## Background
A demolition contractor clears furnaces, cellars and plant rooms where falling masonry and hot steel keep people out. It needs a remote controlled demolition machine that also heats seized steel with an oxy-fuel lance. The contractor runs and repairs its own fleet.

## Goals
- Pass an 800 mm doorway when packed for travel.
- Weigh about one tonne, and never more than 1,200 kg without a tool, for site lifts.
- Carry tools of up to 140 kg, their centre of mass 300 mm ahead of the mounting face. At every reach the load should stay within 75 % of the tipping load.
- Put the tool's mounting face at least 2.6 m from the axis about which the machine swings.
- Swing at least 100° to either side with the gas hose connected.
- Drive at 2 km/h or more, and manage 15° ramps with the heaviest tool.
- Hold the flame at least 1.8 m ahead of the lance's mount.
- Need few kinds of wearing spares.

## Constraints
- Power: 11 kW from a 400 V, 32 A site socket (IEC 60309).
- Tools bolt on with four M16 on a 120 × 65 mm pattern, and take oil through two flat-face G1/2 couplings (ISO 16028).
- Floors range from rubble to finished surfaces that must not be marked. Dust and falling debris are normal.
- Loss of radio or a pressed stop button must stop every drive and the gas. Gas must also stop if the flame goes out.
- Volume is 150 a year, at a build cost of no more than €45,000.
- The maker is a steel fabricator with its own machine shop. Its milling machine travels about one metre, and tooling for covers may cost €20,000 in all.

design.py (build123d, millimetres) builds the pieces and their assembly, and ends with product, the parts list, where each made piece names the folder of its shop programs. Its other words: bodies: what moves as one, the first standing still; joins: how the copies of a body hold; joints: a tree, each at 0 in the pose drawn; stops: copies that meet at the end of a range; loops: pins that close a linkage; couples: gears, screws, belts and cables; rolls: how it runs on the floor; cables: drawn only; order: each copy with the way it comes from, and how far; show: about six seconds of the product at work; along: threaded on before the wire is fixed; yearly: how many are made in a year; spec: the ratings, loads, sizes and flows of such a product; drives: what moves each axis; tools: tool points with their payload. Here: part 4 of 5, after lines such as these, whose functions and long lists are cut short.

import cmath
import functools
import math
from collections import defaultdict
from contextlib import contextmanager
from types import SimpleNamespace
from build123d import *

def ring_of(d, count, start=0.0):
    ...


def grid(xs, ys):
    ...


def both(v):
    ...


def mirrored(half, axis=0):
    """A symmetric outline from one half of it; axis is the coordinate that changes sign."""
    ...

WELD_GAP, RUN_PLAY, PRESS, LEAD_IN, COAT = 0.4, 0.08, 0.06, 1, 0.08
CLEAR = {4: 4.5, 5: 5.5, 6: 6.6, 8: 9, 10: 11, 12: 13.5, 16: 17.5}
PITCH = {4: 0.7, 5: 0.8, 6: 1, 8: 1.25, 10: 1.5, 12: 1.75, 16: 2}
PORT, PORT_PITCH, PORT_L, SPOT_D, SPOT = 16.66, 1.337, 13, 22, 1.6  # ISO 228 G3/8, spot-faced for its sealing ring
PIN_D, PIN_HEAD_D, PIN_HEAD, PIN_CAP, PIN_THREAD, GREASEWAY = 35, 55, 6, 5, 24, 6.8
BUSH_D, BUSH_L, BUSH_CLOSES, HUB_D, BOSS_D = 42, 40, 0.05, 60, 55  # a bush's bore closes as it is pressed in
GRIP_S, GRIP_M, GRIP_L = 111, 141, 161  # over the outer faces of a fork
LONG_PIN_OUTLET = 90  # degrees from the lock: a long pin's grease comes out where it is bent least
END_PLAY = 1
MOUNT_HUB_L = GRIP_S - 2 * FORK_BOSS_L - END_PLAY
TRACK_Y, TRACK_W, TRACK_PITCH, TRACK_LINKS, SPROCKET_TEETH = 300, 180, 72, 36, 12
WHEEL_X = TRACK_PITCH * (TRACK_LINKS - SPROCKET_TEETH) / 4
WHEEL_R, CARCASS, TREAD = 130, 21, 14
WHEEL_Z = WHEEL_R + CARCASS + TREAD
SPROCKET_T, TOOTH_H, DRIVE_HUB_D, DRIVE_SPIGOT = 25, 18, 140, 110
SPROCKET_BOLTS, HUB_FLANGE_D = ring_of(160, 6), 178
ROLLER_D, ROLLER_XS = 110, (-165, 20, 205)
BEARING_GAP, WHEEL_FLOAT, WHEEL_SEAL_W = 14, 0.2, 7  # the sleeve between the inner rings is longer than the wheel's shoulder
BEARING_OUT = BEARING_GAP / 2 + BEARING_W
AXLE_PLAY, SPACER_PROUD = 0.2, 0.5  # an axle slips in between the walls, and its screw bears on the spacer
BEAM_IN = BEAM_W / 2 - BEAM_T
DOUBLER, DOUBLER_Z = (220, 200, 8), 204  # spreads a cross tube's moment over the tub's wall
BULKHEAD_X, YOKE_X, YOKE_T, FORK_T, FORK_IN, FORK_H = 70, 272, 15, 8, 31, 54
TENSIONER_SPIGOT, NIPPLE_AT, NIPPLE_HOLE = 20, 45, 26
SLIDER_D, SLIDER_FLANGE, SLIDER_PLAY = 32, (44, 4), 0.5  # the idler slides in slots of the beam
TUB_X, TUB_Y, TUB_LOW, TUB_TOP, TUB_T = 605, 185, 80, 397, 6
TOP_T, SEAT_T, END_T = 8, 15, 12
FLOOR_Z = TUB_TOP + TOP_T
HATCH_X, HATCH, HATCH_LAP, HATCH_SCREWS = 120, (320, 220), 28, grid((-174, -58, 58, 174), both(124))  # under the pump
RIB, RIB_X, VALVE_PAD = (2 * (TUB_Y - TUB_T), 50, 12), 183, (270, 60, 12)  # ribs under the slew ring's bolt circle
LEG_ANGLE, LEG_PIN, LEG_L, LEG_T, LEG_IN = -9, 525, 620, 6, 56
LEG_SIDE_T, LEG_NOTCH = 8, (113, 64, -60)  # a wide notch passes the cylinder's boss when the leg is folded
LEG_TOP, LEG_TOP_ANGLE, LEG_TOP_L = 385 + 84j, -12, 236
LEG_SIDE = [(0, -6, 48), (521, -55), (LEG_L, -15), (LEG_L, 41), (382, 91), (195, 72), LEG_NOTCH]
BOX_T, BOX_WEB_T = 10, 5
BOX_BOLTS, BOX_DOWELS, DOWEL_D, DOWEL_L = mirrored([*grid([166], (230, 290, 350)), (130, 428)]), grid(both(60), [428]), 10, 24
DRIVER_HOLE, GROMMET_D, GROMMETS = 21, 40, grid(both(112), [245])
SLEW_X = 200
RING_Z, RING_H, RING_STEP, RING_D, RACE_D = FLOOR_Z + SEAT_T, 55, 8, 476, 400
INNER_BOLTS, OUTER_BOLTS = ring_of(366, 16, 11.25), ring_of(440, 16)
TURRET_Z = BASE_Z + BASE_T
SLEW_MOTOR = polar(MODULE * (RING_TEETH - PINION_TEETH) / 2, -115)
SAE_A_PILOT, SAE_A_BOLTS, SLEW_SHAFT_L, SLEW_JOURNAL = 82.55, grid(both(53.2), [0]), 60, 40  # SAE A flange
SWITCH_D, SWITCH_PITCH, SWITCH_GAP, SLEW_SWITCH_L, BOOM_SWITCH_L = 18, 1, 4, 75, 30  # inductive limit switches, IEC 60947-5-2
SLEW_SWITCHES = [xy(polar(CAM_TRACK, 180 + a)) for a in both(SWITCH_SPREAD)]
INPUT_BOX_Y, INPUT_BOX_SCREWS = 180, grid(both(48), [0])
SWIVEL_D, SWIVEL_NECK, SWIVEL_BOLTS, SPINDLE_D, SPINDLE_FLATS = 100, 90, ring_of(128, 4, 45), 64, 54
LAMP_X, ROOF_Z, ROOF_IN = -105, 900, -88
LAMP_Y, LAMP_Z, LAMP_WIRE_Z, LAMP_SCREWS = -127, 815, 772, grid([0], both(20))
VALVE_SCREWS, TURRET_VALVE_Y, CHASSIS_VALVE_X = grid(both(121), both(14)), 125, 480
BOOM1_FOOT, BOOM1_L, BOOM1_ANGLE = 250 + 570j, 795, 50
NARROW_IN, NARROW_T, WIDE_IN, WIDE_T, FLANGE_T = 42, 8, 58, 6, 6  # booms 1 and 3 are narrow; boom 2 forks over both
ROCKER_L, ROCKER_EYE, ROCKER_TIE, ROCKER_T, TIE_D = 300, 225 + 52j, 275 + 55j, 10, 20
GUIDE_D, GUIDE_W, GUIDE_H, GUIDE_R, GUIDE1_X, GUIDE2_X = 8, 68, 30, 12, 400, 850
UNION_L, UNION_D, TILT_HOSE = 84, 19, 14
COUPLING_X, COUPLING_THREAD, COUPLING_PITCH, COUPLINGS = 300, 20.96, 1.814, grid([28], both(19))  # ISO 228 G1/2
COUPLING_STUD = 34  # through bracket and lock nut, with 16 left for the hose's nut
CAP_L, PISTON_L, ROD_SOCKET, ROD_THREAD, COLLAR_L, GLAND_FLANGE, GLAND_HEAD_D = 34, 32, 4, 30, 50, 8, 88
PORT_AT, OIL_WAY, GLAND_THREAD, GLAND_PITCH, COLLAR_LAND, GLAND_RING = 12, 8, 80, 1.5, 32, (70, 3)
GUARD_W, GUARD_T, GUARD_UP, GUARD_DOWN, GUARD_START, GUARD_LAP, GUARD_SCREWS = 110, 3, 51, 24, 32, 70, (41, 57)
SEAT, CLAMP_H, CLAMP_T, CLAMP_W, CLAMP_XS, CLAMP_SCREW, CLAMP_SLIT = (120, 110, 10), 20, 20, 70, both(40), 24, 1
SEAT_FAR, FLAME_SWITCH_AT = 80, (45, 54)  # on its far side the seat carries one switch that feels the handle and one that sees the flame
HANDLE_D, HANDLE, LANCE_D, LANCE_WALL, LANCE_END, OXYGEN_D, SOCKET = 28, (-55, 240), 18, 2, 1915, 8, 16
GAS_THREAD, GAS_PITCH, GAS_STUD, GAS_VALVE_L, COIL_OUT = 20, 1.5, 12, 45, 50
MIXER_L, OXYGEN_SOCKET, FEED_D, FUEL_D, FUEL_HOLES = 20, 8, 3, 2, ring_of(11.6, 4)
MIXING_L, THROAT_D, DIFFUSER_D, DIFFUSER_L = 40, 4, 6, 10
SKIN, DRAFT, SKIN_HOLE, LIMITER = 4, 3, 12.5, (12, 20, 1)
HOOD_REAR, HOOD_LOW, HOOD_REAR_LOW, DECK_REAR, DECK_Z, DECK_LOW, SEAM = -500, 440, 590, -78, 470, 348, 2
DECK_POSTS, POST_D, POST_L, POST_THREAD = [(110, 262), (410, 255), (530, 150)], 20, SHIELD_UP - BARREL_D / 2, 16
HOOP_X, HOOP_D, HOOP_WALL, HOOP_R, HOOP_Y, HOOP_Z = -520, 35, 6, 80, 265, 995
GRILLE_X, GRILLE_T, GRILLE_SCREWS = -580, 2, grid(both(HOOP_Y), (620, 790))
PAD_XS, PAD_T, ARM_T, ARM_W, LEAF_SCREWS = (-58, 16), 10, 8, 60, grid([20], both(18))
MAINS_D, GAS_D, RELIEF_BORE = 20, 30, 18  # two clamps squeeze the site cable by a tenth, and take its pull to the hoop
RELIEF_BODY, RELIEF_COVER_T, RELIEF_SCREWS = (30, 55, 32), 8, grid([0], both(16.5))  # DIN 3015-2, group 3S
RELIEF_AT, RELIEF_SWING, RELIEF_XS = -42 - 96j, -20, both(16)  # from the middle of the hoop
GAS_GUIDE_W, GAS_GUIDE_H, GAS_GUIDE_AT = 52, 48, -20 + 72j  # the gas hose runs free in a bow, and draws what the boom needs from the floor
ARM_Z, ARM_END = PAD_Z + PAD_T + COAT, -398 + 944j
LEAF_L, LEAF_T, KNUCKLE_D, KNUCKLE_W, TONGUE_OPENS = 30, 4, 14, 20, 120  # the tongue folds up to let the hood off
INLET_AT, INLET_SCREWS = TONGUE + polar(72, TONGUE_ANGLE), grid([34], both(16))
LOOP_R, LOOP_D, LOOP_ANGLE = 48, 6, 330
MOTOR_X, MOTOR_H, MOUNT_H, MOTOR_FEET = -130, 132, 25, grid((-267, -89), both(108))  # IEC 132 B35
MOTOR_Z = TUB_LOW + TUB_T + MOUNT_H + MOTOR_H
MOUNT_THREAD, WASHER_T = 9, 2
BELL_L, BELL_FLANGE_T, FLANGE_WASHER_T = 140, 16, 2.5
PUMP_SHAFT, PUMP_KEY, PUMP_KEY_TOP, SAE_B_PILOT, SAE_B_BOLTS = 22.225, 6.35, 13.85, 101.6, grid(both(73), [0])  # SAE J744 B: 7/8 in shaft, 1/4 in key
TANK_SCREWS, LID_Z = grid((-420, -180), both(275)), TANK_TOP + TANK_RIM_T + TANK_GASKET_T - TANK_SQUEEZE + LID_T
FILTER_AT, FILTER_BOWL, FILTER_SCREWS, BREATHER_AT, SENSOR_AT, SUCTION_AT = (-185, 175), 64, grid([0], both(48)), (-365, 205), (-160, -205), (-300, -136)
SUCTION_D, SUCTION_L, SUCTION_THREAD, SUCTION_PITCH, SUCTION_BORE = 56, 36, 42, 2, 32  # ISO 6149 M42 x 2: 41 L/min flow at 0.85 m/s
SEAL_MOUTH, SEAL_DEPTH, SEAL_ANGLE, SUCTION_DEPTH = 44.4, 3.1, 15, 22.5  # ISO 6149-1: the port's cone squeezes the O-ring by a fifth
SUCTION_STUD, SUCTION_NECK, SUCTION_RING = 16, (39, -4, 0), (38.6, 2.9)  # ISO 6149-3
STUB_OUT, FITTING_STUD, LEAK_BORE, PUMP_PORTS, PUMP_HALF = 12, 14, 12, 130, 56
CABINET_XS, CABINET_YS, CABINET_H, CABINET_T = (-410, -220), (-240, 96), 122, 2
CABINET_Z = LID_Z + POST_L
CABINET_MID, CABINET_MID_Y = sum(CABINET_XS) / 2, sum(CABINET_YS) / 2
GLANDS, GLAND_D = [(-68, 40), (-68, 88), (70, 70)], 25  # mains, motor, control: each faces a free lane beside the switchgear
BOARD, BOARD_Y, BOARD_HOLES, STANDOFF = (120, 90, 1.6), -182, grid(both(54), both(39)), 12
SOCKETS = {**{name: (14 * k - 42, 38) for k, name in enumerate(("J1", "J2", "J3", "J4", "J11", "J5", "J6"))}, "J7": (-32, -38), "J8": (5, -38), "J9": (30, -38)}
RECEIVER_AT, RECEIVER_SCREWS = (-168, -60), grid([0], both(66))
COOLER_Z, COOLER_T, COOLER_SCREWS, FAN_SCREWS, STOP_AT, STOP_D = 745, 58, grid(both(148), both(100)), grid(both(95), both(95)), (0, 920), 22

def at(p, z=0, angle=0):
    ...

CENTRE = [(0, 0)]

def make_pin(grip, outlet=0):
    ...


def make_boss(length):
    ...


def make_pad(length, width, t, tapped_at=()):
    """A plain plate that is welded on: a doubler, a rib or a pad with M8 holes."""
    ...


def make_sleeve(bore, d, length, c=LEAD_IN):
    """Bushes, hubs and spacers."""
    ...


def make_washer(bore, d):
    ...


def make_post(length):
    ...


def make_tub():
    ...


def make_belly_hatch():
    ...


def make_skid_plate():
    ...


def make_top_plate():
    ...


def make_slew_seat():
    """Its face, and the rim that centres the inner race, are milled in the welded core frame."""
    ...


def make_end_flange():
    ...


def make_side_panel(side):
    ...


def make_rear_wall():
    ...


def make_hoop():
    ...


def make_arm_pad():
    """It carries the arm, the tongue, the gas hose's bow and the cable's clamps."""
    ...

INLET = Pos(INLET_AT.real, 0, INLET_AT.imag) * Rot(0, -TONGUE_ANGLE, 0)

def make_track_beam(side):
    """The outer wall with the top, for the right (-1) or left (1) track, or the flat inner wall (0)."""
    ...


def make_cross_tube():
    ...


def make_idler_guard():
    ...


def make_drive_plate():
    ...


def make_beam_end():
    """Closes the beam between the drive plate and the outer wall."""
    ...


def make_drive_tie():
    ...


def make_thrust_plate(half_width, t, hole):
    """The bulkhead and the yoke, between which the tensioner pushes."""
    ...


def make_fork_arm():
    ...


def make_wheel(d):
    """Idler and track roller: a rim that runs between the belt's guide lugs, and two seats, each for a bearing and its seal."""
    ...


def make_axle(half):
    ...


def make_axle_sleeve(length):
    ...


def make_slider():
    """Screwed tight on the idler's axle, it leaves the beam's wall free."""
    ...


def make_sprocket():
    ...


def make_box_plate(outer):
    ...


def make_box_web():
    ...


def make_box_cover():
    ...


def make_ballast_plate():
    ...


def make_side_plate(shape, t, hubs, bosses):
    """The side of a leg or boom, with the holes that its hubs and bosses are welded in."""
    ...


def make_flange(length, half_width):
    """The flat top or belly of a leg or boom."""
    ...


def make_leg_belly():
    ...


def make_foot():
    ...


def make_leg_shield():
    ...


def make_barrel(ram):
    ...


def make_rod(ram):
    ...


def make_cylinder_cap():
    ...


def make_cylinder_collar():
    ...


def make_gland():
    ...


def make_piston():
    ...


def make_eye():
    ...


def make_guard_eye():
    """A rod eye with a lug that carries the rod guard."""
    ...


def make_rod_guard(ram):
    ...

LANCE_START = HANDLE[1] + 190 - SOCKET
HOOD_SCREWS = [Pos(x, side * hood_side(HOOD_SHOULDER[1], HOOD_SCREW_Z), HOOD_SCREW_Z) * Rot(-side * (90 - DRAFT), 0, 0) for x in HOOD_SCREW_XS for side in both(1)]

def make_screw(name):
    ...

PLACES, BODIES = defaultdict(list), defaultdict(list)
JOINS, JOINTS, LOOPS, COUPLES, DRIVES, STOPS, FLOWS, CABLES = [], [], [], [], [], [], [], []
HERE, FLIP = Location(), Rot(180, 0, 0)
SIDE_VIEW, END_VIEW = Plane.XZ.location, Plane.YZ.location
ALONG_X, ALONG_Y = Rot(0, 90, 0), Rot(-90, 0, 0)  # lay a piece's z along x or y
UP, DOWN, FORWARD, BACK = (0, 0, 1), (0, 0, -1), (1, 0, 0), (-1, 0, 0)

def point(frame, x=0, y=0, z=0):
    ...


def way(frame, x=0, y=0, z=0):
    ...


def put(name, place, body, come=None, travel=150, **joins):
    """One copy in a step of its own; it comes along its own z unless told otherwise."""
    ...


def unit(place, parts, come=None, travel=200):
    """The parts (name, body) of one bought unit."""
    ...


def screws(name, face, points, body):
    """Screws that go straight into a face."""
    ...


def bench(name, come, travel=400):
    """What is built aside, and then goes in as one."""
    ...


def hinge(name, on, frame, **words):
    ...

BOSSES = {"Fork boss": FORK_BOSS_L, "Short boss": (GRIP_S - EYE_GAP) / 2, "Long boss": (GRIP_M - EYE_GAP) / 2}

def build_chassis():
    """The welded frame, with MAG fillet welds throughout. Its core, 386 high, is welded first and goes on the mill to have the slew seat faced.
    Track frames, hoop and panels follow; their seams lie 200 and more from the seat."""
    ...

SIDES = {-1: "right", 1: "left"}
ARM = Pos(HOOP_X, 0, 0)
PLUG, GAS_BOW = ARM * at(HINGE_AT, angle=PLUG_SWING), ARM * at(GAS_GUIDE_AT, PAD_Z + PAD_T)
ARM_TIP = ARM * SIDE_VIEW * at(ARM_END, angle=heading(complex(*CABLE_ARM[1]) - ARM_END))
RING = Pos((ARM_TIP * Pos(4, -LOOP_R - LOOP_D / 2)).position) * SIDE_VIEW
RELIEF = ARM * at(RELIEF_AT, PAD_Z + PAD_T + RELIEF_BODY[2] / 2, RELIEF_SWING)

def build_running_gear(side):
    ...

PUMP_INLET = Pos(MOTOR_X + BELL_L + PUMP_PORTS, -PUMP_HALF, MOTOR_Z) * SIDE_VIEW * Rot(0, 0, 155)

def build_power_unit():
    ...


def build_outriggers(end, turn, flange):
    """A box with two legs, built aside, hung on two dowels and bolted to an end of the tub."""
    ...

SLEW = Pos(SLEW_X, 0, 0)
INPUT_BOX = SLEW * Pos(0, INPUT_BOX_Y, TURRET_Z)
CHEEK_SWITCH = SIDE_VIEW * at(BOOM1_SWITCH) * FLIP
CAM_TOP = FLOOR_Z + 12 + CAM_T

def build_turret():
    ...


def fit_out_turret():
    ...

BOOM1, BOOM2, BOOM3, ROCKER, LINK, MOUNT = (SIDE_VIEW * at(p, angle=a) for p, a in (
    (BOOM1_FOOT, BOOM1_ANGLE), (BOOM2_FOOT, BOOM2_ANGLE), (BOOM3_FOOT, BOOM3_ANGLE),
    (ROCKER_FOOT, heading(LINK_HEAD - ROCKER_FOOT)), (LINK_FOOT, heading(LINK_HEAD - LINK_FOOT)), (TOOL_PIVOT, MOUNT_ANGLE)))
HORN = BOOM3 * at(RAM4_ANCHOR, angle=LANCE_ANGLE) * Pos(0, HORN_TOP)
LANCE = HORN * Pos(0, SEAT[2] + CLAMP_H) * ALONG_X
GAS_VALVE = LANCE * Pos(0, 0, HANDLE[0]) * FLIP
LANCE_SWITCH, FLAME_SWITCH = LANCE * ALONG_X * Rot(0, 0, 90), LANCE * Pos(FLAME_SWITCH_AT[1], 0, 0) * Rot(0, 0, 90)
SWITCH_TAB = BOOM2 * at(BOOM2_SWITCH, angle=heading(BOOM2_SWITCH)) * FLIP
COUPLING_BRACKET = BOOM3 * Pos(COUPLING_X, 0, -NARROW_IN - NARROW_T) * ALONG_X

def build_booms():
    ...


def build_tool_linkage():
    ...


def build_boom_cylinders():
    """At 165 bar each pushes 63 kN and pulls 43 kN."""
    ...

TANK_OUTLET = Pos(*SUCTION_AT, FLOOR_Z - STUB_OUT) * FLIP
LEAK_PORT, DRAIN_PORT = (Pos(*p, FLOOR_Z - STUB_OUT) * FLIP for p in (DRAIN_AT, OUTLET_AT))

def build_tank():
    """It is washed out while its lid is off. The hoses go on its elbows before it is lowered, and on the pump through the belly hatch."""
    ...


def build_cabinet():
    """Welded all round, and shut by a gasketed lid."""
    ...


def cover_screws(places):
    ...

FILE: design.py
def build_covers():
    hatch = Pos(HATCH_X, 0, TUB_LOW) * FLIP
    put("Belly hatch", hatch, "chassis", travel=40)
    screws("Button screw M8x10", hatch * Pos(0, 0, GUARD_T), HATCH_SCREWS, "chassis")
    outside = Pos(GRILLE_X, 0, 0) * END_VIEW
    with bench("cooler door", BACK):
        put("Rear grille", HERE, "chassis")
        core = outside * Pos(0, COOLER_Z, GRILLE_T)
        put("Oil cooler", core, "chassis")
        screws("Button screw M6x12", core * FLIP * Pos(0, 0, GRILLE_T), COOLER_SCREWS, "chassis")
        put("Fan", core * Pos(0, 0, COOLER_T), "chassis")
        screws("Button screw M6x12", core * Pos(0, 0, COOLER_T + 4), FAN_SCREWS, "chassis")
        put("Stop button", outside * Pos(*STOP_AT) * FLIP, "chassis")
        put("Stop button nut", outside * Pos(*STOP_AT, GRILLE_T), "chassis")
    screws("Button screw M6x12", Pos(HOOP_X - HOOP_D / 2 - GRILLE_T, 0, 0) * Rot(0, 0, 180) * END_VIEW, GRILLE_SCREWS, "chassis")
    for side in both(1):
        put(SIDES[side].capitalize() + " deck cover", HERE, "chassis", (0, side, 0), 400)
    cover_screws([Pos(x, y, DECK_Z) for x, y in mirrored(DECK_POSTS, 1)])
    put("Hood", HERE, "chassis", {"path": [[0, 0, 100], [30, 0, 0], [0, 0, 150], [0, -130, 0], [0, 0, 500]]})  # past the lamp, and past the plug tongue once that is folded up
    cover_screws(HOOD_SCREWS)


def build_cable_arm():
    top = PLUG * Pos(0, 0, ARM_Z + ARM_T)
    axis, leaf = top * Pos(0, 0, KNUCKLE_D / 2) * SIDE_VIEW, top * Pos(0, 0, LEAF_T)
    with bench("cable arm", UP):
        arm = put("Cable arm", ARM, "chassis")
        put("Cable ring", RING * Rot(0, 0, 45), "chassis", DOWN, weld=arm)
    with bench("hinged tongue", UP):
        tongue = put("Plug tongue", PLUG, "plug tongue")
        unit(PLUG * INLET * Pos(0, 0, ARM_T), [("Mains inlet", "plug tongue"), ("Mains connector", "plug tongue")])
        screws("Button screw M6x16", PLUG * INLET * FLIP, INLET_SCREWS, "plug tongue")
        leaves = unit(axis, [("Fixed leaf", "chassis"), ("Moving leaf", "plug tongue")], UP)
        screws("Button screw M8x10", leaf, LEAF_SCREWS, "plug tongue")
    screws("Button screw M8x20", leaf * Rot(0, 0, 180), LEAF_SCREWS, "chassis")
    hinge("plug tongue", "chassis", axis, range=[0, TONGUE_OPENS], holds_by=leaves)
    STOPS.extend({"joint": "plug tongue", "at": angle, "between": ends} for angle, ends in ((0, [tongue, "Arm pad-1"]), (TONGUE_OPENS, leaves)))
    for x in RELIEF_XS:
        clamp = RELIEF * Pos(x, 0, 0)
        for turn in (FLIP, HERE):
            put("Cable clamp half", clamp * turn, "chassis", UP)
        put("Cable clamp cover", clamp * Pos(0, 0, RELIEF_BODY[2] / 2), "chassis")
        screws("Bolt M10x50", clamp * Pos(0, 0, RELIEF_BODY[2] / 2 + RELIEF_COVER_T), RELIEF_SCREWS, "chassis")


def build_lance():
    """Two split clamps grip the handle."""
    with bench("lance", way(HORN, y=1)):  # its seams are silver-brazed with a torch, not soft-soldered
        handle = put("Torch handle", LANCE, "boom 3")
        inner = put("Oxygen tube", LANCE * Pos(0, 0, LANCE_START - SOCKET), "boom 3", solder=handle)
        outer = put("Lance tube", LANCE * Pos(0, 0, LANCE_START), "boom 3", travel=LANCE_END, solder=handle)
        put("Mixer", LANCE * Pos(0, 0, LANCE_END - SOCKET), "boom 3", solder=[inner, outer])
        put("Mixing tube", LANCE * Pos(0, 0, LANCE_END - SOCKET + MIXER_L), "boom 3")
        put("Nozzle", LANCE * Pos(0, 0, LANCE_END - SOCKET + MIXER_L + MIXING_L), "boom 3")
        put("Gas valve", GAS_VALVE, "boom 3")
    for x in CLAMP_XS:
        put("Lance clamp", LANCE * Pos(0, 0, x), "boom 3", way(HORN, y=1), clamp=handle)
    screws("Cap screw M8x35", HORN * ALONG_Y * Pos(0, 0, SEAT[2] + 2 * CLAMP_H), grid(CLAMP_XS, both(CLAMP_SCREW)), "boom 3")


build_chassis()
build_running_gear(-1)
build_running_gear(1)
build_power_unit()
LEG_RAMS = build_outriggers("front", 0, "End flange-1") + build_outriggers("rear", 180, "End flange-2")
build_tank()
build_cabinet()
build_turret()
build_booms()
BOOM_RAMS = [*build_boom_cylinders(), build_tool_linkage()]
fit_out_turret()
build_covers()
build_cable_arm()
build_lance()


# ======== Hoses and cables
HOSE, BLUE_HOSE, EARTH = "black rubber", "#2f6fd0 rubber", "#8db020 plastic"


def on(body, frame, *points):
    """Points of a cable in a body's frame; three more numbers give its direction there."""
    return [(body, Vector(point(frame, *p[:3])), Vector(way(frame, *p[3:])) if p[3:] else None) for p in points]


def fixed(*points):
    return on("chassis", HERE, *points)


def cable(d, stops, finish=HOSE):
    through = []
    for k, (body, p, along) in enumerate(stops):
        runs = [(b[1] - a[1]).normalized() for a, b in zip(stops[max(k - 1, 0):k + 1], stops[max(k, 1):k + 2])]
        along = along if along is not None else sum(runs, Vector())
        through.append([body, [round(v, 1) for v in p], [round(v, 3) for v in along.normalized()]])
    CABLES.append({"d": d, "finish": finish, "through": through})


def to_cap(ram):
    return on(ram.body, ram.port, (18, 0, 9, -1, 0, 0))


def to_elbow(ram):
    return on(ram.body, ram.elbow, (120, 0, 8, -1, 0, 0), (18, 0, 9, -1, 0, 0))


IN_CABINET = Pos(CABINET_MID, 0, CABINET_Z)
GLAND_PLACES = [IN_CABINET * Pos(x, CABINET_YS[1], z) for x, z in GLANDS]


def lay_gas_and_mains():
    # The blue line is a twin hose, oxygen and fuel gas, from regulators with hose-failure valves
    cable(GAS_D, fixed((-1750, 260, 15), (-1380, 170, 15, 1, -0.2, 0), (-1105, 140, 120), (-1000, 140, 300), (-860, 145, 630), (-745, 140, 900), (-655, 115, 1010))
          + on("chassis", GAS_BOW, (0, 0, GAS_GUIDE_H / 2, 1, 0, 0.15)) + fixed((-380, 38, 1068))
          + on("boom 1", HERE, (70, 0, 1160)) + on("boom 2", HERE, (720, 0, 1340), (1260, 0, 1368), (1750, 0, 1416))
          + on("boom 3", GAS_VALVE, (0, 0, GAS_VALVE_L, 0, 0, -1)), BLUE_HOSE)
    inlet, glands = PLUG * INLET * Pos(0, 0, ARM_T), GLAND_PLACES
    cable(MAINS_D, fixed((-1750, 120, 10), (-1330, 40, 10, 1, -0.2, 0), (-1060, -15, 130), (-955, -35, 330), (-880, -45, 570), (-685, -58, 830))
          + on("chassis", RELIEF, (-120, 0, -66, 0.2, 0, 1), (-40, 0, 0, 1, 0, 0), (40, 0, 0, 1, 0, 0))
          + on("plug tongue", inlet, (0, -86, 80), (85, -120, 72), (165, -140, 58, 1, 0, -0.17), (215, -120, 50), (235, -70, 42), (215, -20, 36), (165, 0, 34, -1, 0, 0)))
    # A rubber strap is wound round the arm's tip, and a loop of cord hangs in the ring
    cable(12, on("chassis", ARM_TIP, (24, -44, 8), (32, -3, 41, 0.1, 1, 0), (38, 16, 22, 0.1, 0, -1), (42, 16, -22, 0.1, 0, -1),
                 (48, -3, -41, 0.1, -1, 0), (62, -46, -10)))
    hung = (0, 5.5 - LOOP_R, 0, 0, 0, 1)
    cable(5, on("chassis", RING, hung, (10, -80, 10), (-8, -140, 0, -1, -0.4, 0), (-66, -118, 0, 0, 1, 0), (-28, -70, -10), hung), "#c8645a plastic")
    # The tail crosses the hoop in line with the tongue's hinge
    cable(17, on("plug tongue", inlet, (-15, 26, 10, 0, 1, 0), (-60, 105, 22)) + fixed((-435, 98, 1016), (-502, 142, 1018, -1, 0.45, -0.12), (-564, 172, 950, 0, 0.25, -1))
          + fixed((-522, 202, 835), (-490, 220, 745), (-425, 212, 686))
          + on("chassis", glands[0], (0, 45, 0, 0, -1, 0), (0, -14, 0, 0, -1, 0)))
    cable(17, on("chassis", glands[1], (0, -14, 0, 0, 1, 0), (0, 35, 0, 0, 1, 0))
          + fixed((-315, 198, 722, 1, 0, -0.1), (-175, 180, 685), (-98, 140, 590), (-88, 135, 490), (-90, 135, 420), (-140, 128, 368, -1, -0.2, -0.3), (MOTOR_X - 60, 100, MOTOR_Z + 105)))
    stud, under, chassis, lid = (on("chassis", place, (0, 16, 3)) for place in PLACES["Earth lug"])
    cable(4, on("chassis", glands[0], (-3, -14, -4, 0, -1, 0)) + stud, EARTH)
    cable(4, stud + fixed((-399, 45, CABINET_Z + 30), (-402, -20, CABINET_Z + 45), (-398, -85, CABINET_Z + 85)) + lid, EARTH)
    cable(4, under + fixed((-350, 28, CABINET_Z - 8), (-335, 70, 622), (-300, 95, 612), (-150, 105, 612), (-104, 170, 590), (-100, 255, 470)) + chassis, EARTH)
    # Three phases as one line, from the tail to the breaker, on to contactor, phase relay and supply, and from the contactor to the motor's cable
    for d, run in ((7, [(-68, 82, 40, 0, -1, 0), (-43, 52, 40, 1, 0, 0)]),
                   (7, [(43, 42, 40, 1, 0, 0), (60, 42, 40, 1, 0, 0), (83, 19, 40, 0, -1, 0), (63, -3, 40, -1, 0, 0)]),
                   (4, [(43, 55, 25, 1, 0, 0), (80, 30, 25), (80, -15, 25), (60, -33, 25, -1, 0, 0), (43, -33, 25, -1, 0, 0)]),
                   (4, [(43, -33, 35, 1, 0, 0), (60, -33, 35, 1, 0, 0), (84, -60, 35), (63, -85, 35, -1, 0, 0)]),
                   (7, [(-50, 0, 80, 0, 0, 1), (-55, 24, 102, -0.2, 1, 0), (-68, 82, 88, 0, 1, 0)])):
        cable(d, on("chassis", IN_CABINET, *run))


def lay_control_wires():
    """Five leads from the board and three from the safety relay leave through the third gland; the others stay in the cabinet."""
    board = IN_CABINET * Pos(0, BOARD_Y, STANDOFF + BOARD[2])

    def socket(name):
        return on("chassis", board, (*SOCKETS[name], 4, 0, 0, 1))

    def down_front(y):
        return [(-205, 165, 700, 1, 0, -0.3), (-150, y + 45, 665), (-100, y, 600), (-90, y, 500), (-80, y, 400), (10, y, 336, 1, 0, 0)]

    to_button = [(-265, 165, 745), (-400, 155, 800), (-505, 135, 840), (-513, 100, 900), (-503, 30, 920), (GRILLE_X + 40, *STOP_AT, -1, 0, 0)]
    runs = [("J5", [(-270, 160, 740), (-380, 135, 755), (-432, 90, 735), (-430, 25, 726, 0, -1, 0), (GRILLE_X + GRILLE_T + COOLER_T + 70, 0, COOLER_Z - 20, -1, 0, 0)]),
            ("J8", [(-215, 160, 700, 1, 0, 0), (-175, 60, 680), (-165, -160, 665), (*SENSOR_AT, LID_Z + 30, 0, 0, -1)]),
            ("J7", [(-215, 155, 692, 1, 0, 0), (-170, 60, 645), (RECEIVER_AT[0], RECEIVER_AT[1] + 55, LID_Z + 28, 0, -1, 0)]),
            ("J6", [*down_front(72), (90, 55, 358), (SLEW_X - SWIVEL_D / 2, 0, 365, 1, 0, 0)]),
            ("J9", [*down_front(105)[:5], (-130, 100, 378, -1, 0, -0.1), (MOTOR_X - 60, 80, MOTOR_Z + 120)]),
            (None, [*down_front(88), (200, 90, 330), (CHASSIS_VALVE_X - 26, 15, 270, 1, 0, 0)]),
            (None, [*down_front(80), (90, 62, 365), (SLEW_X - SWIVEL_D / 2, 0, 375, 1, 0, 0)]),
            (None, to_button)]
    for (name, run), (x, z) in zip(runs, ring_of(12, 7, 130) + CENTRE):
        start = socket(name) + on("chassis", GLAND_PLACES[2], (x + 5, -226, z, 0, 1, 0)) if name else on("chassis", IN_CABINET, (50, x - 53, 76 + 2 * z, 1, 0, 0), (76 + x, -25, 74 + 2 * z, 0, 1, 0))
        cable(5, start + on("chassis", GLAND_PLACES[2], (x, -25, z, 0, 1, 0), (x, 33, z, 0, 1, 0)) + fixed(*run))
    cable(5, fixed((RECEIVER_AT[0] - 15, RECEIVER_AT[1] + 55, LID_Z + 28, 0, 1, 0), (-185, 70, 650), (-205, 145, 720), *((x, y + 7, *rest) for x, y, *rest in to_button)))
    # Over the supply to the terminals: its own, the safety relay's, and the phase relay's
    for name, x, y, z in (("J1", -56, -100, 100), ("J2", -46, -59, 94), ("J3", -40, -57, 94), ("J4", -34, -55, 94), ("J11", -28, -53, 94), ("J9", -30, -33, 57)):
        cable(4, socket(name) + on("chassis", IN_CABINET, (x, -128, 110, 0, 1, 0), (x, y - 15, 110, 0, 1, 0), (x, y, z, 0, 0, -1)))
    for (y0, z0), (y1, z1) in (((-48, 94), (-36, 57)), ((-28, 57), (-10, 80))):  # the coil's lead: safety relay, phase relay, contactor
        cable(4, on("chassis", IN_CABINET, (38, y0, z0, 0, 0, 1), (38, (y0 + y1) / 2, max(z0, z1) + 16, 0, 1, 0), (38, y1, z1, 0, 0, -1)))
    cable(4, on("chassis", IN_CABINET, (29, -53, 94, 0, 0, 1), (29, -30, 114, 0, 1, 0), (29, -2, 80, 0, 0, -1)))  # the contactor's mirror contact
    cable(7, on("slew", HERE, (SLEW_X - 32, 0, 508, -1, 0, 0), (112, 50, 578, 0, 1, 0), (95, 80, 600), (80, 110, 645), (SLEW_X - 88, TURRET_VALVE_Y, 660, 1, 0, 0)))
    cable(5, on("slew", HERE, (SLEW_X - 88, TURRET_VALVE_Y, 675, -1, 0, 0), (-20, 100, 600), (-58, 0, 560), (-10, -115, 680), (60, LAMP_Y, 772), (SLEW_X + LAMP_X, LAMP_Y, LAMP_WIRE_Z, 1, 0, 0)))


def up_the_boom(lane, out=13):
    """Through the guides on the far side."""
    z1, z2 = -NARROW_IN - NARROW_T - out, -WIDE_IN - WIDE_T - out
    return (on("boom 1", BOOM1, (200, lane - 20, z1 - 25), (GUIDE1_X, lane, z1, 1, 0, 0), (620, lane - 5, z1 - 15))
            + on("boom 2", BOOM2, (90, lane - 62, z2 - 18), (400, lane - 20, z2 - 12), (GUIDE2_X, lane, z2, 1, 0, 0)))


def lay_turret_wires():
    """Limit, lance and flame switches to the input box; that box (24 V and bus) and the gas valve to the turret's valve block."""
    top, back = CAM_TOP + SWITCH_GAP + SLEW_SWITCH_L, NARROW_IN + NARROW_T + SWITCH_GAP + BOOM_SWITCH_L
    for (x, y), z in zip(SLEW_SWITCHES, (17, 23)):
        cable(4, on("slew", SLEW, (x, y, top, 0, 0, 1), (x - 16, y, top + 15, -1, 0, 0), (-205, 35, TURRET_Z + z), (-215, 90, TURRET_Z + z), (-130, 165, TURRET_Z + z))
              + on("slew", INPUT_BOX, (-38, 0, z, 1, 0, 0)))
    cable(4, on("slew", CHEEK_SWITCH, (0, 0, back, 0, 0, 1), (0, -13, back + 12, 0, -1, 0), (0, -70, back + 12, 0, -1, 0))
          + on("slew", INPUT_BOX, (0, -45, 230, 0, 1, 0), (-15, 0, 170, 0, 0, -1), (-15, 0, 30, 0, 0, -1)))
    cable(4, on("slew", INPUT_BOX, (15, 0, 30, 0, 0, 1), (40, 0, 190)) + up_the_boom(-24)[:3]
          + on("boom 2", SWITCH_TAB, (0, -35, back + 30), (0, 0, back, 0, 0, -1)))
    cable(5, on("slew", INPUT_BOX, (-30, 0, 30, 0, 0, 1), (-45, 0, 135, 0, 0, 1), (-45, TURRET_VALVE_Y + 26 - INPUT_BOX_Y, 165, 0, -1, 0)))
    cable(5, on("slew", SLEW, (75, TURRET_VALVE_Y, TURRET_Z + 200, 0, 0, 1)) + up_the_boom(24) + on("boom 2", BOOM2, (1060, -75, -125), (1170, -105, -135), (1215, 30, -140))
          + on("boom 3", GAS_VALVE, (COIL_OUT, 0, GAS_VALVE_L / 2, -1, 0, 0)))
    tail = HANDLE_D / 2 + SWITCH_GAP + SLEW_SWITCH_L
    for x, out, end in ((31, 19, on("boom 3", LANCE_SWITCH, (-22, 16, tail + 28, 1, -0.6, 0), (0, 0, tail, 0, 0, -1))),
                        (23, 7, on("boom 3", FLAME_SWITCH, (-28, -52, 25, 1, 0.1, 0), (0, -24, 23, 0, 1, 0), (0, 0, FLAME_SWITCH_AT[0], 0, 0, 1)))):
        slack = on("boom 2", BOOM2, (1100, -8, -100 - out), (1225, -44, -105 - out)) + on("boom 3", BOOM3, (46, 10, -105 - out), (36, 95, -105 - out))  # round the hinge
        cable(4, on("slew", INPUT_BOX, (x, 8, 30, 0, 0, 1), (x, 4, 200)) + up_the_boom(24, out) + slack + end)


def lay_chassis_hoses():
    pump, block = MOTOR_X + BELL_L + PUMP_PORTS, CHASSIS_VALVE_X - 32
    barb = (2 * SUCTION_BORE, 0, SUCTION_BORE)
    cable(48, on("chassis", TANK_OUTLET, (*barb, 1, 0, 0)) + fixed((-125, -146, 356, 1, 0, -0.15)) + on("chassis", PUMP_INLET, (*barb, -1, 0, 0)))
    cable(20, fixed((pump, PUMP_HALF, MOTOR_Z, 0, 1, 0), (215, 128, 235, 1, 0, -0.2), (block, 25, 160, 1, 0, 0)))
    cable(18, on("chassis", LEAK_PORT, (2 * LEAK_BORE, 0, LEAK_BORE, 1, 0, 0)) + fixed((-250, 158, 350), (-110, 164, 305), (0, 130, 275), (55, PUMP_HALF, 270, 0, -1, 0)))
    cable(8, fixed((pump, -20, 318, 1, 0, -0.1), (205, -22, 312), (block, -8, 208, 1, 0, 0)))  # load sensing
    cable(8, fixed((block, 8, 208, -1, 0, 0), (SLEW_X + 38, 0, FLOOR_Z - 80, 0, 0, 1)))
    for y in both(22):
        cable(18, fixed((block, 2 * y, 194, -1, 0, 0), (SLEW_X + 18, y, FLOOR_Z - 80, 0, 0, 1)))
    cable(20, fixed((block, -25, 160, -1, 0, 0), (260, -80, 230), (150, -85, 310), (15, -76, 330, -1, 0, 0.1), (-82, -95, 420), (-95, -150, 585), (-170, -258, 640),
                    (-300, -264, 655, -1, 0, 0), (-440, -255, 660), (-520, -215, 670), (-550, -165, 670, 0, 1, 0)))
    cable(20, fixed((-550, 165, 670, 0, 1, 0), (-480, 240, 665), (-390, 262, 655), (-300, 205, 625), (FILTER_AT[0] - 38, FILTER_AT[1], LID_Z + 25, 1, 0, 0)))
    for side, k in grid(both(1), both(1)):
        z = WHEEL_Z + 10 * k
        cable(16, fixed((block, side * 90, z, -1, 0, 0), (270, side * 160, z, -1, 0, 0), (-160, side * 160, z, -1, 0, 0), (-370, side * 135, z, -1, 0, 0),
                        (-WHEEL_X, side * (TRACK_Y - 102), z, 0, side, 0)))
    hole_y, hole_z = GROMMETS[1]
    for plane, ram in LEG_RAMS:
        side, end = round(way(plane, 1)[1]), math.copysign(1, plane.position.X)
        for k in both(1):
            z = 203 + 6 * k
            run = [] if end > 0 else [(290, side * 168, z, -1, 0, 0), (-380, side * 165, z + 10, -1, 0, 0), (-540, side * 140, z + 35)]
            inside = fixed((CHASSIS_VALVE_X + 32 * end, side * 95, z, end, 0, 0), *run,
                           *((end * x, side * hole_y, hole_z + 5 * k, end, 0, 0) for x in (TUB_X, TUB_X + END_T + BOX_T + 5)))
            if k > 0:
                cable(10, inside + fixed((end * 690, side * 135, 295)) + on(ram.body, ram.frame, (-50, 10, 0), (0, 48, 0, 1, 0, 0)) + to_cap(ram))
            else:
                slack = fixed((end * 715, side * 105, 275)) + on("chassis", plane, (125, 360, -20))  # drawn out as the leg folds
                cable(10, inside + slack + on(ram.body, ram.frame, (0, -40, -32, 1, 0, 0)) + to_elbow(ram))


def union(body, frame, lane):
    """A union that is crimped into a hose, along a frame's x; gives the hose's way through it."""
    ends = on(body, frame, *((x, lane * (UNION_D / 2 + 1), 0, 1, 0, 0) for x in both(UNION_L / 2)))
    cable(UNION_D, ends, "zinc steel")  # its nut and two ferrules, as one sleeve of the hose
    return ends

def lay_boom_hoses():
    """Each hose that crosses a hinge has a bow of slack for the ends of the range."""
    first, second, third, tilt = BOOM_RAMS
    rear, front, far = SLEW_X - 108, SLEW_X + 108, TURRET_VALVE_Y + 32
    for k in both(1):
        cable(16, on("slew", HERE, (SLEW_X - 30, 10 * k, 503, -1, 0, 0.3), (110 + 10 * k, 55, 548, 0, 1, 0), (110 + 10 * k, TURRET_VALVE_Y - 32, 548, 0, 1, 0)))
        y = SLEW_MOTOR.imag + 12 * k
        cable(16, on("slew", HERE, (rear, TURRET_VALVE_Y, 535 + 10 * k, -1, 0, 0), (-20, 105, 530 + 10 * k), (-55, 0, 530 + 10 * k, 0, -1, 0), (-45 - 10 * k, y, 610),
                     (-65 - 10 * k, y, 700 + 10 * k, 0, 0, 1), (-20, y, 745 + 15 * k, 1, 0, 0), (62, y, 682, 1, 0, -0.4), (SLEW_X + SLEW_MOTOR.real - 44, y, 680, 1, 0, 0)))
    cable(8, on("slew", HERE, (SLEW_X - 32, 0, 496, -1, 0, 0.2), (110, 50, 528, 0, 1, 0), (110, TURRET_VALVE_Y - 32, 528, 0, 1, 0)))  # load sensing
    cable(12, on("slew", HERE, (rear, TURRET_VALVE_Y, 580, -1, 0, 0), (-30, 90, 590), (-55, 30, 620)) + to_cap(first))
    cable(12, on("slew", HERE, (rear, TURRET_VALVE_Y, 600, -1, 0, 0), (10, 132, 635), (10, 110, 715)) + on(first.body, first.frame, (200, 30, -48)) + to_elbow(first))
    cable(12, on("slew", HERE, (front, 105, 515, 1, 0, 0), (405, 92, 512), (434, 48, 503, -0.2, -1, 0)) + on(second.body, second.port, (50, 12, 9)) + to_cap(second))
    cable(12, on("slew", HERE, (front, 105, 595, 1, 0, 0)) + on(second.body, second.frame, (80, -55, -95), (210, 15, -80)) + to_elbow(second))
    ends = (on("boom 2", BOOM2, (1010, -45, 85), (1085, -120, 85)) + on("boom 3", BOOM3, (130, -265, 80), (215, -190, 78), (130, -40, 75), (20, 20, 98), (-75, 45, 70), (-60, 58, 10)) + to_cap(tilt),
            on("boom 2", BOOM2, (1025, -20, 88), (1105, -110, 100)) + on("boom 3", BOOM3, (130, -250, 95), (205, -180, 92), (170, 0, 70)) + on(tilt.body, tilt.frame, (130, -45, 66)) + to_elbow(tilt))
    for k, end in zip(both(1), ends):  # round the front of the turret, and along the near side to the tilt cylinder
        cable(TILT_HOSE, on("slew", HERE, (front, 135, 540 + 8 * k, 1, 0, 0), (430, 105, 512 + 8 * k), (466, 0, 500 + 8 * k, 0, -1, 0), (450 - 8 * k, -95, 570))
              + union("slew", SIDE_VIEW * at(447 + 700j, 100, 90), k) + on("boom 1", BOOM1, (GUIDE1_X, 8 * k, NARROW_IN + NARROW_T + 13, 1, 0, 0), (600, 8 * k - 5, 78))
              + union("boom 2", BOOM2 * at(34 - 69j, 95, 15), k) + on("boom 2", BOOM2, (400, 8 * k - 20, 88))
              + [p for x in both(55) for p in union("boom 2", BOOM2 * at(GUIDE2_X + x, WIDE_IN + WIDE_T + 13), k)] + end)
    for k, (x, y) in zip(both(1), COUPLINGS):  # the tool's pressure and return
        cable(18, on("slew", HERE, (260 - 12 * k, far, 590, 0, 1, 0.5), (300 - 12 * k, 175, 680)) + up_the_boom(10 * k)
              + on("boom 2", BOOM2, (1190, 14 * k - 235, -95, 1, 0, 0)) + on("boom 3", COUPLING_BRACKET, (x, y, ROCKER_T - COUPLING_STUD, 0, 0, 1)))
    for lane, end in ((-54, on("boom 2", BOOM2, (200, -110, -100), (320, -105, -40), (385, -32, 0)) + to_cap(third)),
                      (-68, on("boom 2", BOOM2, (200, -124, -112), (480, -135, -85), (660, -90, -52)) + to_elbow(third))):
        cable(12, on("slew", HERE, (front, 150, 640 + lane, 1, 0, 0.5)) + on("boom 1", BOOM1, (240, lane, -80), (560, lane + 20, lane - 55), (BOOM1_L - 15, lane + 55, lane - 72)) + end)


lay_gas_and_mains()
lay_control_wires()
lay_turret_wires()
lay_chassis_hoses()
lay_boom_hoses()


# ======== The product
S355, S235, DC01, C45, ALLOY = "structural steel S355", "mild steel S235", "steel DC01", "steel C45", "alloy steel 42CrMo4"  # the last is bought quenched and tempered
WEAR, IRON, BRONZE, STAINLESS = "wear steel 450 HB", "cast iron", "phosphor bronze", "stainless steel 304"
YELLOW, DARK, GREY, PALE = "#f0b400 paint", "#38393b paint", "#68696c paint", "#d6d6d4 paint"
ZINC, STEEL, BLACK, IVORY = "zinc steel", "steel", "black plastic", "#d8d8d0 plastic"
MOTOR = "induction motor 400 V 11 kW, 1460 rpm, IEC 132 B35, with thermistor"
PUMP = "load-sensing piston pump 28 cm3, 165 bar, SAE B, with power limiter at 11 kW"
TRAVEL = "hydraulic travel motor with planetary gearbox and brake, 400 cm3 a turn"
ORBITAL = "orbital slewing motor 200 cm3, SAE A, spring-applied disc brake 400 N m, crossover valve, splined shaft in roller bearings for 20 kN"
SLEW_RING = "four-point ball slewing bearing 476, inner gear module 4 x 80 with hardened teeth"
SWIVEL = "hydraulic swivel, three ways, with slip ring"
MAINS = "mains plug and connector IEC 60309, 400 V 32 A, with phase inverter"
HINGE = "torque hinge 60 x 60, 7 N m, with a stop at 120 degrees"
STANDARDS = {"Bolt": "ISO4017", "Cap screw": "ISO4762", "Button screw": "ISO7380"}


def thread(male, d, pitch, start, end, place=(0, 0)):
    return {"male": male, "d": d, "pitch": pitch, "from": [*place, start], "to": [*place, end]}


def tapped_in(d, points, start, end):
    return [thread(False, d, PITCH[d], start, end, p) for p in points]


def stud(d, pitch, length):
    return [thread(True, d, pitch, 0, -length)]


def bought(name, grams, finish, **words):
    return {"bought": name, "grams": grams, "finish": finish, **words}


MADE = {
    (S355, DARK): ["Tub", "Tub doubler", "Tub rib", "Valve pad", "Top plate", "Slew seat", "End flange", "Deck post", "Post", "Cross tube",
        "Drive plate", "Bulkhead", "Fork yoke", "Fork arm", "Inner box plate", "Outer box plate", "Box web", "Mount hub", "Boom 2 barrel",
        "Boom 3 barrel", "Tilt barrel", "Leg barrel", "Cylinder cap", "Cylinder collar", "Eye", "Guard eye", "Turret base", "Turret cheek",
        "Arched turret cheek", "Mount ear", "Tool plate", "Drive tie", "Skid plate", "Belly hatch"],
    (S235, GREY): ["Right side panel", "Left side panel", "Rear wall", "Hoop", "Box cover", "Gas hose guide"],
    (S355, GREY): ["Arm pad", "Right track beam", "Left track beam", "Track beam wall", "Beam end", "Idler guard", "Foot", "Boom 1 barrel"],
    (C45, DARK): ["Idler", "Track roller"],
    (C45, ZINC): ["Axle", "Idler axle", "Slider"],
    (S355, ZINC): ["Idler spacer", "Axle spacer", "Distance sleeve", "Pin washer", "Pinion washer", "Lance clamp", "Slew cam"],
    (WEAR, DARK): ["Sprocket"],
    (S355, YELLOW): ["Leg side", "Boom hub", "Wide hub", "Fork boss", "Short boss", "Long boss", "Tower post", "Lamp shelf", "Lamp back",
        "Boom 1 side", "Boom 1 flange", "Boom 2 side", "Boom 2 top", "Boom 2 belly", "Stop bar", "Boom 3 side", "Boom 3 flange", "Coupling bracket",
        "Rocker plate", "Rocker tie", "Tilt link", "Lance seat", "Lance saddle", "Cable arm", "Plug tongue", "Switch tab"],
    (S355, PALE): ["Leg belly", "Leg top"],
    (S235, YELLOW): ["Leg shield", "Lamp guard", "Hose guide", "Long hose guide"],
    (ALLOY, STEEL): ["Short pin", "Middle pin", "Long pin"],
    ("case-hardening steel 16MnCr5", STEEL): ["Pinion"],
    (BRONZE, "bronze"): ["Bush"],
    (S355, "chrome"): ["Boom 1 rod", "Boom 2 rod", "Boom 3 rod", "Tilt rod", "Leg rod"],
    (IRON, STEEL): ["Gland", "Piston"],
    (S235, DARK): ["Boom 2 rod guard", "Boom 3 rod guard", "Tilt rod guard", "Tank shell", "Tank end", "Tank lid", "Suction stub", "Drain stub",
        "Tank rim", "Hood bracket", "Ballast plate"],
    ("rubber NBR", "black rubber"): ["Tank gasket"],
    ("foam", "black rubber"): ["Cabinet gasket"],  # closed-cell EPDM
    (STAINLESS, STAINLESS): ["Lance tube", "Oxygen tube"],
    ("brass C360", "brass"): ["Mixer", "Mixing tube"],
    ("copper", "copper"): ["Nozzle"],
    (DC01, GREY): ["Cabinet", "Cabinet end", "Cabinet gland plate", "Cabinet rim", "Cabinet lid"],
    ("FR4", "green plastic"): ["Control board"],
    (DC01, YELLOW): ["Rear grille"],
    ("ABS", YELLOW): ["Hood", "Right deck cover", "Left deck cover"],
    (S235, "#c8645a paint"): ["Cable ring"],
}
PIECES = {
    **{name: {"folder": name.lower().replace(" ", "_"), "material": material, "finish": finish} for (material, finish), names in MADE.items() for name in names},
    **{name: {"bought": name.replace(kind, standard)} for name in PLACES for kind, standard in STANDARDS.items() if name.startswith(kind + " M")},
    "Rubber track": bought("rubber track belt 180 x 72 x 36, steel cord", 30000, "#38383a rubber", material="rubber NR"),
    "Travel motor": bought(TRAVEL, 11000, DARK),
    "Travel hub": bought(TRAVEL, 6500, GREY, threads=tapped_in(10, SPROCKET_BOLTS, -SPROCKET_T / 2, -31.5)),
    "Tensioner": bought("track tensioner, grease cylinder with recoil spring", 2800, DARK, threads=tapped_in(12, CENTRE, YOKE_X - BULKHEAD_X, YOKE_X - BULKHEAD_X - 22)),
    "Bearing outer ring": {"bought": "BEARING 6205"},
    "Bearing inner ring": {"bought": "BEARING 6205"},
    "Wheel seal": bought("shaft seal DIN 3760 AS 32 x 52 x 7, with dust lip", 15, "black rubber", material="rubber NBR"),
    "Motor stator": bought(MOTOR, 52000, "#3f6080 paint"),
    "Motor rotor": bought(MOTOR, 22000, STEEL),
    "Shaft coupling": bought("elastic jaw coupling size 38, bores 38 with keyway 10 and 22.225 with keyway 6.35", 1800, STEEL),
    "Bell housing": bought("bell housing VDMA 24561, 300 to SAE B", 3500, "aluminium", threads=tapped_in(12, SAE_B_BOLTS, BELL_L, BELL_L - 22)),
    "Pump": bought(PUMP, 14500, DARK, threads=[{"male": False, "d": SUCTION_THREAD, "pitch": SUCTION_PITCH,
                                                "from": [SEAL_DEPTH - PUMP_HALF, 0, PUMP_PORTS], "to": [SUCTION_DEPTH - PUMP_HALF, 0, PUMP_PORTS]}]),
    "Pump shaft": bought(PUMP, 490, STEEL),
    "Rubber mount": bought("anti-vibration mount 40 x 25, steel ends tapped M10 x 9", 110, BLACK,
                           threads=tapped_in(10, CENTRE, 0, MOUNT_THREAD) + tapped_in(10, CENTRE, MOUNT_H, MOUNT_H - MOUNT_THREAD)),
    "Valve block": bought("proportional valve block, six load-sensing sections with load-holding and shock valves, 24 V CAN actuators, pilot shut-off and pressure sensor", 15000, DARK),
    "Elbow": bought("banjo elbow G3/8 with sealing ring and hose-burst valve, 350 bar", 60, ZINC, threads=stud(PORT, PORT_PITCH, 8)),
    "Piston seal": bought("piston seal 70 x 62 x 6", 6, "black rubber", material="rubber NBR"),
    "Rod seal": bought("rod seal 40 x 48 x 6", 4, "black rubber", material="rubber NBR"),
    "Wiper": bought("wiper seal ISO 6195 A, 40 x 48 x 4/7", 2, "black rubber", material="rubber NBR"),
    "Piston guide tape": bought("guide tape 10 x 1.5, bronze-filled PTFE", 9, "#6b5a45 plastic", material="PTFE", flexible=True),
    "Rod guide tape": bought("guide tape 20 x 1.5, bronze-filled PTFE", 11, "#6b5a45 plastic", material="PTFE", flexible=True),
    "Piston O-ring": {"bought": "ORING 22x2", "material": "rubber NBR"},
    "Gland O-ring": {"bought": "ORING 70x3", "material": "rubber NBR"},
    "Suction O-ring": {"bought": "ORING 38.6x2.9", "material": "rubber NBR"},
    "Tool coupling": bought("flat-face bulkhead coupling ISO 16028, G1/2", 250, ZINC, threads=stud(COUPLING_THREAD, COUPLING_PITCH, COUPLING_STUD)),
    "Bulkhead nut": bought("bulkhead lock nut G1/2", 18, ZINC, threads=[thread(False, COUPLING_THREAD, COUPLING_PITCH, 0, 8)]),
    "Grommet": bought("grommet 40 x 22 for a 10 mm wall", 20, "black rubber", material="rubber NBR"),
    "Dowel": {"bought": f"ISO2338 {DOWEL_D}x{DOWEL_L}"},
    "Washer M10": {"bought": "ISO7089 M10"},
    "Washer M12": {"bought": "ISO7089 M12"},
    "Slew ring inner race": bought(SLEW_RING, 14500, STEEL),
    "Slew ring outer race": bought(SLEW_RING, 17500, DARK, threads=tapped_in(12, OUTER_BOLTS, RING_H, RING_H - 26)),
    "Slew motor": bought(ORBITAL, 7400, DARK),
    "Slew motor shaft": bought(ORBITAL, 600, STEEL, threads=tapped_in(8, CENTRE, -SLEW_SHAFT_L, 18 - SLEW_SHAFT_L)),
    "Swivel housing": bought(SWIVEL, 5000, DARK),
    "Swivel spindle": bought(SWIVEL, 3500, STEEL),
    "Slew switch": bought("inductive proximity sensor M18 x 75, 24 V, 8 mm", 70, "chrome", threads=[thread(True, SWITCH_D, SWITCH_PITCH, SLEW_SWITCH_L, 0)]),
    "Boom switch": bought("inductive proximity sensor M18 x 30, 24 V, 8 mm", 35, "chrome", threads=[thread(True, SWITCH_D, SWITCH_PITCH, BOOM_SWITCH_L, 0)]),
    "Lance switch": bought("inductive proximity sensor M18 x 75, 24 V, 8 mm on all metals, normally closed", 70, "chrome",
                           threads=[thread(True, SWITCH_D, SWITCH_PITCH, SLEW_SWITCH_L, 0)]),
    "Flame switch": bought("ultraviolet flame sensor M18 x 75, 24 V, blind to daylight and glowing work", 80, "chrome",
                           threads=[thread(True, SWITCH_D, SWITCH_PITCH, SLEW_SWITCH_L, 0)]),
    "Switch nut": bought("lock nut M18 x 1", 7, "chrome", threads=[thread(False, SWITCH_D, SWITCH_PITCH, 0, 4)]),
    "Input box": bought("CAN input module 24 V, eight inputs, sealed", 120, BLACK),
    "Work lamp": bought("work lamp 24 V 35 W, sealed", 600, BLACK, threads=tapped_in(8, LAMP_SCREWS, 0, 15)),
    "Return filter": bought("tank-top return filter, 10 micron, 60 L/min", 1100, "aluminium"),
    "Suction strainer": bought("suction strainer M42 x 2, 125 micron, 90 L/min", 350, ZINC, threads=stud(SUCTION_THREAD, SUCTION_PITCH, FITTING_STUD)),
    "Suction elbow": bought("adjustable elbow ISO 6149 M42 x 2, hose barb 38 with clamp", 550, ZINC,
                            threads=[thread(True, SUCTION_THREAD, SUCTION_PITCH, SUCTION_NECK[1], -SUCTION_STUD)]),
    "Leak-oil elbow": bought("adjustable elbow G1/2, hose barb with clamp", 130, ZINC, threads=stud(COUPLING_THREAD, COUPLING_PITCH, FITTING_STUD)),
    "Drain valve": bought("oil drain plug G1/2, self-closing, for a drain hose", 150, "brass", threads=stud(COUPLING_THREAD, COUPLING_PITCH, 12)),
    "Filler cap": bought("filler breather G1/2", 90, BLACK, threads=stud(COUPLING_THREAD, COUPLING_PITCH, 12)),
    "Oil sensor": bought("oil level and temperature sensor G1/2, 24 V", 150, "brass", threads=stud(COUPLING_THREAD, COUPLING_PITCH, 12)),
    "Oil cooler": bought("oil cooler core 330 x 244 x 58", 4500, "aluminium", threads=tapped_in(6, COOLER_SCREWS, 0, 14) + tapped_in(6, FAN_SCREWS, COOLER_T, COOLER_T - 14)),
    "Fan": bought("axial fan 24 V 60 W with guard", 1300, BLACK),
    "Radio receiver": bought("radio remote receiver 24 V, CAN, with two stop relays", 400, BLACK),
    "Mounting rail": bought("DIN rail 35 x 7.5", 60, ZINC),
    "Contactor": bought("contactor 400 V 25 A with mirror contact and self-resetting overload relay, coil 24 V", 650, IVORY, material="PA6 V0"),
    "Circuit breaker": bought("circuit breaker (fuse) 400 V 32 A, curve D, three poles", 360, IVORY, material="PA6 V0"),
    "Phase relay": bought("phase-sequence relay 400 V, two contacts", 130, IVORY, material="PA6 V0"),
    "Safety relay": bought("safety relay 24 V, two channels with cross-fault detection, three safety contacts and a signal contact", 200, "#f0d000 plastic", material="PA6 V0"),
    "Power supply": bought("power supply 400 V to 24 V 20 A, with input fuses", 1060, IVORY, material="PC V0"),
    "Compression limiter": bought("flanged compression limiter 8.4 x 12 x 4, steel", 4, ZINC),
    "Standoff": {"bought": "STANDOFF M4x12"},
    "Lid standoff": {"bought": "STANDOFF M4x4"},
    "Cable gland": bought("cable gland M25", 25, BLACK, threads=stud(GLAND_D, 1.5, 10)),
    "Gland nut": bought("lock nut M25 x 1.5", 6, BLACK, threads=[thread(False, GLAND_D, 1.5, 0, 6)]),
    "Stop button": bought("emergency stop switch 22 mm, 24 V 6 A, two break contacts", 70, "red plastic", threads=stud(STOP_D, 1.5, 14)),
    "Stop button nut": bought("lock nut M22 x 1.5", 5, BLACK, threads=[thread(False, STOP_D, 1.5, 0, 6)]),
    "Mains inlet": bought(MAINS, 300, "#d23440 plastic", threads=tapped_in(6, INLET_SCREWS, 0, 10)),
    "Mains connector": bought(MAINS, 300, "#444446 plastic"),
    "Grease nipple": bought("grease nipple DIN 71412 M8", 4, ZINC, threads=stud(8, 1.25, 5)),
    "Torch handle": bought("oxy-fuel torch handle with valve and flashback arrestors", 1500, "brass", material="brass CW617N",
                           threads=[thread(False, GAS_THREAD, GAS_PITCH, HANDLE[0], HANDLE[0] + GAS_STUD)]),
    "Gas valve": bought("twin solenoid valve for oxygen and fuel gas, normally closed, manual reset, 24 V 12 W", 450, "brass", material="brass CW617N",
                        threads=stud(GAS_THREAD, GAS_PITCH, GAS_STUD)),
    "Spring pin": bought("spring pin ISO 8752 5 x 16", 2, "blackened steel", material="spring steel"),
    "Cable clamp half": bought("half of a heavy cable clamp DIN 3015-2, group 3S, ribbed bore 18", 15, BLACK, material="PA6"),
    "Cable clamp cover": bought("cover plate for a heavy cable clamp DIN 3015-2, group 3S", 90, "blackened steel"),
    "Fixed leaf": bought(HINGE, 80, ZINC),
    "Moving leaf": bought(HINGE, 85, ZINC),
    "Clinch nut": {"bought": "CLINCH M4"},
    "Earth lug": bought("ring terminal lug DIN 46234 M6, 6 mm2", 2, "copper", material="copper"),
    "Lock washer": bought("serrated lock washer DIN 6798 M6", 0.4, ZINC),
    "Nut M6": {"bought": "ISO4032 M6"},
    "Weld nut": bought("weld nut DIN 929 M8", 6, DARK, material=S235, threads=tapped_in(8, CENTRE, 0, 6.5)),
    "Lock nut M12": {"bought": "ISO7040 M12"},
}
PIECES["Gland"]["threads"] = [thread(True, GLAND_THREAD, GLAND_PITCH, COLLAR_LAND + 1, COLLAR_L - 3)]
PIECES["Cylinder collar"]["threads"] = [thread(False, GLAND_THREAD, GLAND_PITCH, COLLAR_L, COLLAR_LAND + 4)]
PIECES["Mixer"]["threads"] = [thread(True, GAS_THREAD, GAS_PITCH, MIXER_L + GAS_STUD, MIXER_L + 3)]
PIECES["Mixing tube"]["threads"] = [thread(False, GAS_THREAD, GAS_PITCH, 0, GAS_STUD), thread(True, GAS_THREAD, GAS_PITCH, MIXING_L + GAS_STUD, MIXING_L + 3)]
PIECES["Nozzle"]["threads"] = [thread(False, GAS_THREAD, GAS_PITCH, 0, GAS_STUD)]


def copies(name, piece=None):
    """The piece at each of its places; a screw is built from its name."""
    piece = piece or make_screw(name)
    return [place * piece for place in PLACES[name]]


if __name__ == "__main__":
    assembly = Compound(children=[
        *copies("Tub", make_tub()),  # Tub
        *copies("Belly hatch", make_belly_hatch()),  # Belly hatch
        *copies("Skid plate", make_skid_plate()),  # Skid plate
        *copies("Tub doubler", make_pad(*DOUBLER)),  # Tub doubler
        *copies("Tub rib", make_pad(*RIB)),  # Tub rib
        *copies("Valve pad", make_pad(*VALVE_PAD, VALVE_SCREWS)),  # Valve pad
        *copies("Top plate", make_top_plate()),  # Top plate
        *copies("Slew seat", make_slew_seat()),  # Slew seat
        *copies("End flange", make_end_flange()),  # End flange
        *copies("Right side panel", make_side_panel(-1)),  # Right side panel
        *copies("Left side panel", make_side_panel(1)),  # Left side panel
        *copies("Rear wall", make_rear_wall()),  # Rear wall
        *copies("Hoop", make_hoop()),  # Hoop
        *copies("Arm pad", make_arm_pad()),  # Arm pad
        *copies("Deck post", make_post(DECK_Z - SKIN - FLOOR_Z)),  # Deck post
        *copies("Post", make_post(POST_L)),  # Post
        *copies("Right track beam", make_track_beam(-1)),  # Right track beam
        *copies("Left track beam", make_track_beam(1)),  # Left track beam
        *copies("Track beam wall", make_track_beam(0)),  # Track beam wall
        *copies("Cross tube", make_cross_tube()),  # Cross tube
        *copies("Drive plate", make_drive_plate()),  # Drive plate
        *copies("Beam end", make_beam_end()),  # Beam end
        *copies("Drive tie", make_drive_tie()),  # Drive tie
        *copies("Idler guard", make_idler_guard()),  # Idler guard
        *copies("Bulkhead", make_thrust_plate(BEAM_IN, FORK_T, TENSIONER_SPIGOT + WELD_GAP)),  # Bulkhead
        *copies("Fork yoke", make_thrust_plate(FORK_IN + FORK_T + 8, YOKE_T, CLEAR[12])),  # Fork yoke
        *copies("Fork arm", make_fork_arm()),  # Fork arm
        *copies("Idler", make_wheel(2 * WHEEL_R)),  # Idler
        *copies("Track roller", make_wheel(ROLLER_D)),  # Track roller
        *copies("Axle", make_axle(BEAM_IN - AXLE_PLAY)),  # Axle
        *copies("Idler axle", make_axle(BEAM_IN - SLIDER_PLAY)),  # Idler axle
        *copies("Idler spacer", make_axle_sleeve(BEAM_IN - SLIDER_PLAY - BEARING_OUT)),  # Idler spacer
        *copies("Slider", make_slider()),  # Slider
        *copies("Axle spacer", make_axle_sleeve(BEAM_IN - AXLE_PLAY - BEARING_OUT)),  # Axle spacer
        *copies("Distance sleeve", make_axle_sleeve(BEARING_GAP)),  # Distance sleeve
        *copies("Sprocket", make_sprocket()),  # Sprocket
        *copies("Inner box plate", make_box_plate(False)),  # Inner box plate
        *copies("Outer box plate", make_box_plate(True)),  # Outer box plate
        *copies("Box web", make_box_web()),  # Box web
        *copies("Box cover", make_box_cover()),  # Box cover
        *copies("Ballast plate", make_ballast_plate()),  # Ballast plate
        *copies("Leg side", make_side_plate(LEG_SIDE, LEG_SIDE_T, [0], [LEG_PIN])),  # Leg side
        *copies("Leg belly", make_leg_belly()),  # Leg belly
        *copies("Leg top", make_flange(LEG_TOP_L, LEG_IN)),  # Leg top
        *copies("Leg shield", make_leg_shield()),  # Leg shield
        *copies("Foot", make_foot()),  # Foot
        *copies("Short pin", make_pin(GRIP_S)),  # Short pin
        *copies("Middle pin", make_pin(GRIP_M)),  # Middle pin
        *copies("Long pin", make_pin(GRIP_L, LONG_PIN_OUTLET)),  # Long pin
        *copies("Pin washer", make_washer(CLEAR[12], PIN_HEAD_D)),  # Pin washer
        *copies("Bush", make_sleeve(PIN_D + BUSH_CLOSES, BUSH_D + PRESS, BUSH_L, 0.8)),  # Bush
        *copies("Boom hub", make_sleeve(BUSH_D, HUB_D, GRIP_S - END_PLAY)),  # Boom hub
        *copies("Wide hub", make_sleeve(BUSH_D, HUB_D, GRIP_M - END_PLAY)),  # Wide hub
        *copies("Mount hub", make_sleeve(BUSH_D, HUB_D, MOUNT_HUB_L)),  # Mount hub
        *copies("Fork boss", make_boss(BOSSES["Fork boss"])),  # Fork boss
        *copies("Short boss", make_boss(BOSSES["Short boss"])),  # Short boss
        *copies("Long boss", make_boss(BOSSES["Long boss"])),  # Long boss
        *copies("Boom 1 barrel", make_barrel("Boom 1")),  # Boom 1 barrel
        *copies("Boom 2 barrel", make_barrel("Boom 2")),  # Boom 2 barrel
        *copies("Boom 3 barrel", make_barrel("Boom 3")),  # Boom 3 barrel
        *copies("Tilt barrel", make_barrel("Tilt")),  # Tilt barrel
        *copies("Leg barrel", make_barrel("Leg")),  # Leg barrel
        *copies("Boom 1 rod", make_rod("Boom 1")),  # Boom 1 rod
        *copies("Boom 2 rod", make_rod("Boom 2")),  # Boom 2 rod
        *copies("Boom 3 rod", make_rod("Boom 3")),  # Boom 3 rod
        *copies("Tilt rod", make_rod("Tilt")),  # Tilt rod
        *copies("Leg rod", make_rod("Leg")),  # Leg rod
        *copies("Cylinder cap", make_cylinder_cap()),  # Cylinder cap
        *copies("Cylinder collar", make_cylinder_collar()),  # Cylinder collar
        *copies("Gland", make_gland()),  # Gland
        *copies("Piston", make_piston()),  # Piston
        *copies("Eye", make_eye()),  # Eye
        *copies("Guard eye", make_guard_eye()),  # Guard eye
        *copies("Boom 2 rod guard", make_rod_guard("Boom 2")),  # Boom 2 rod guard
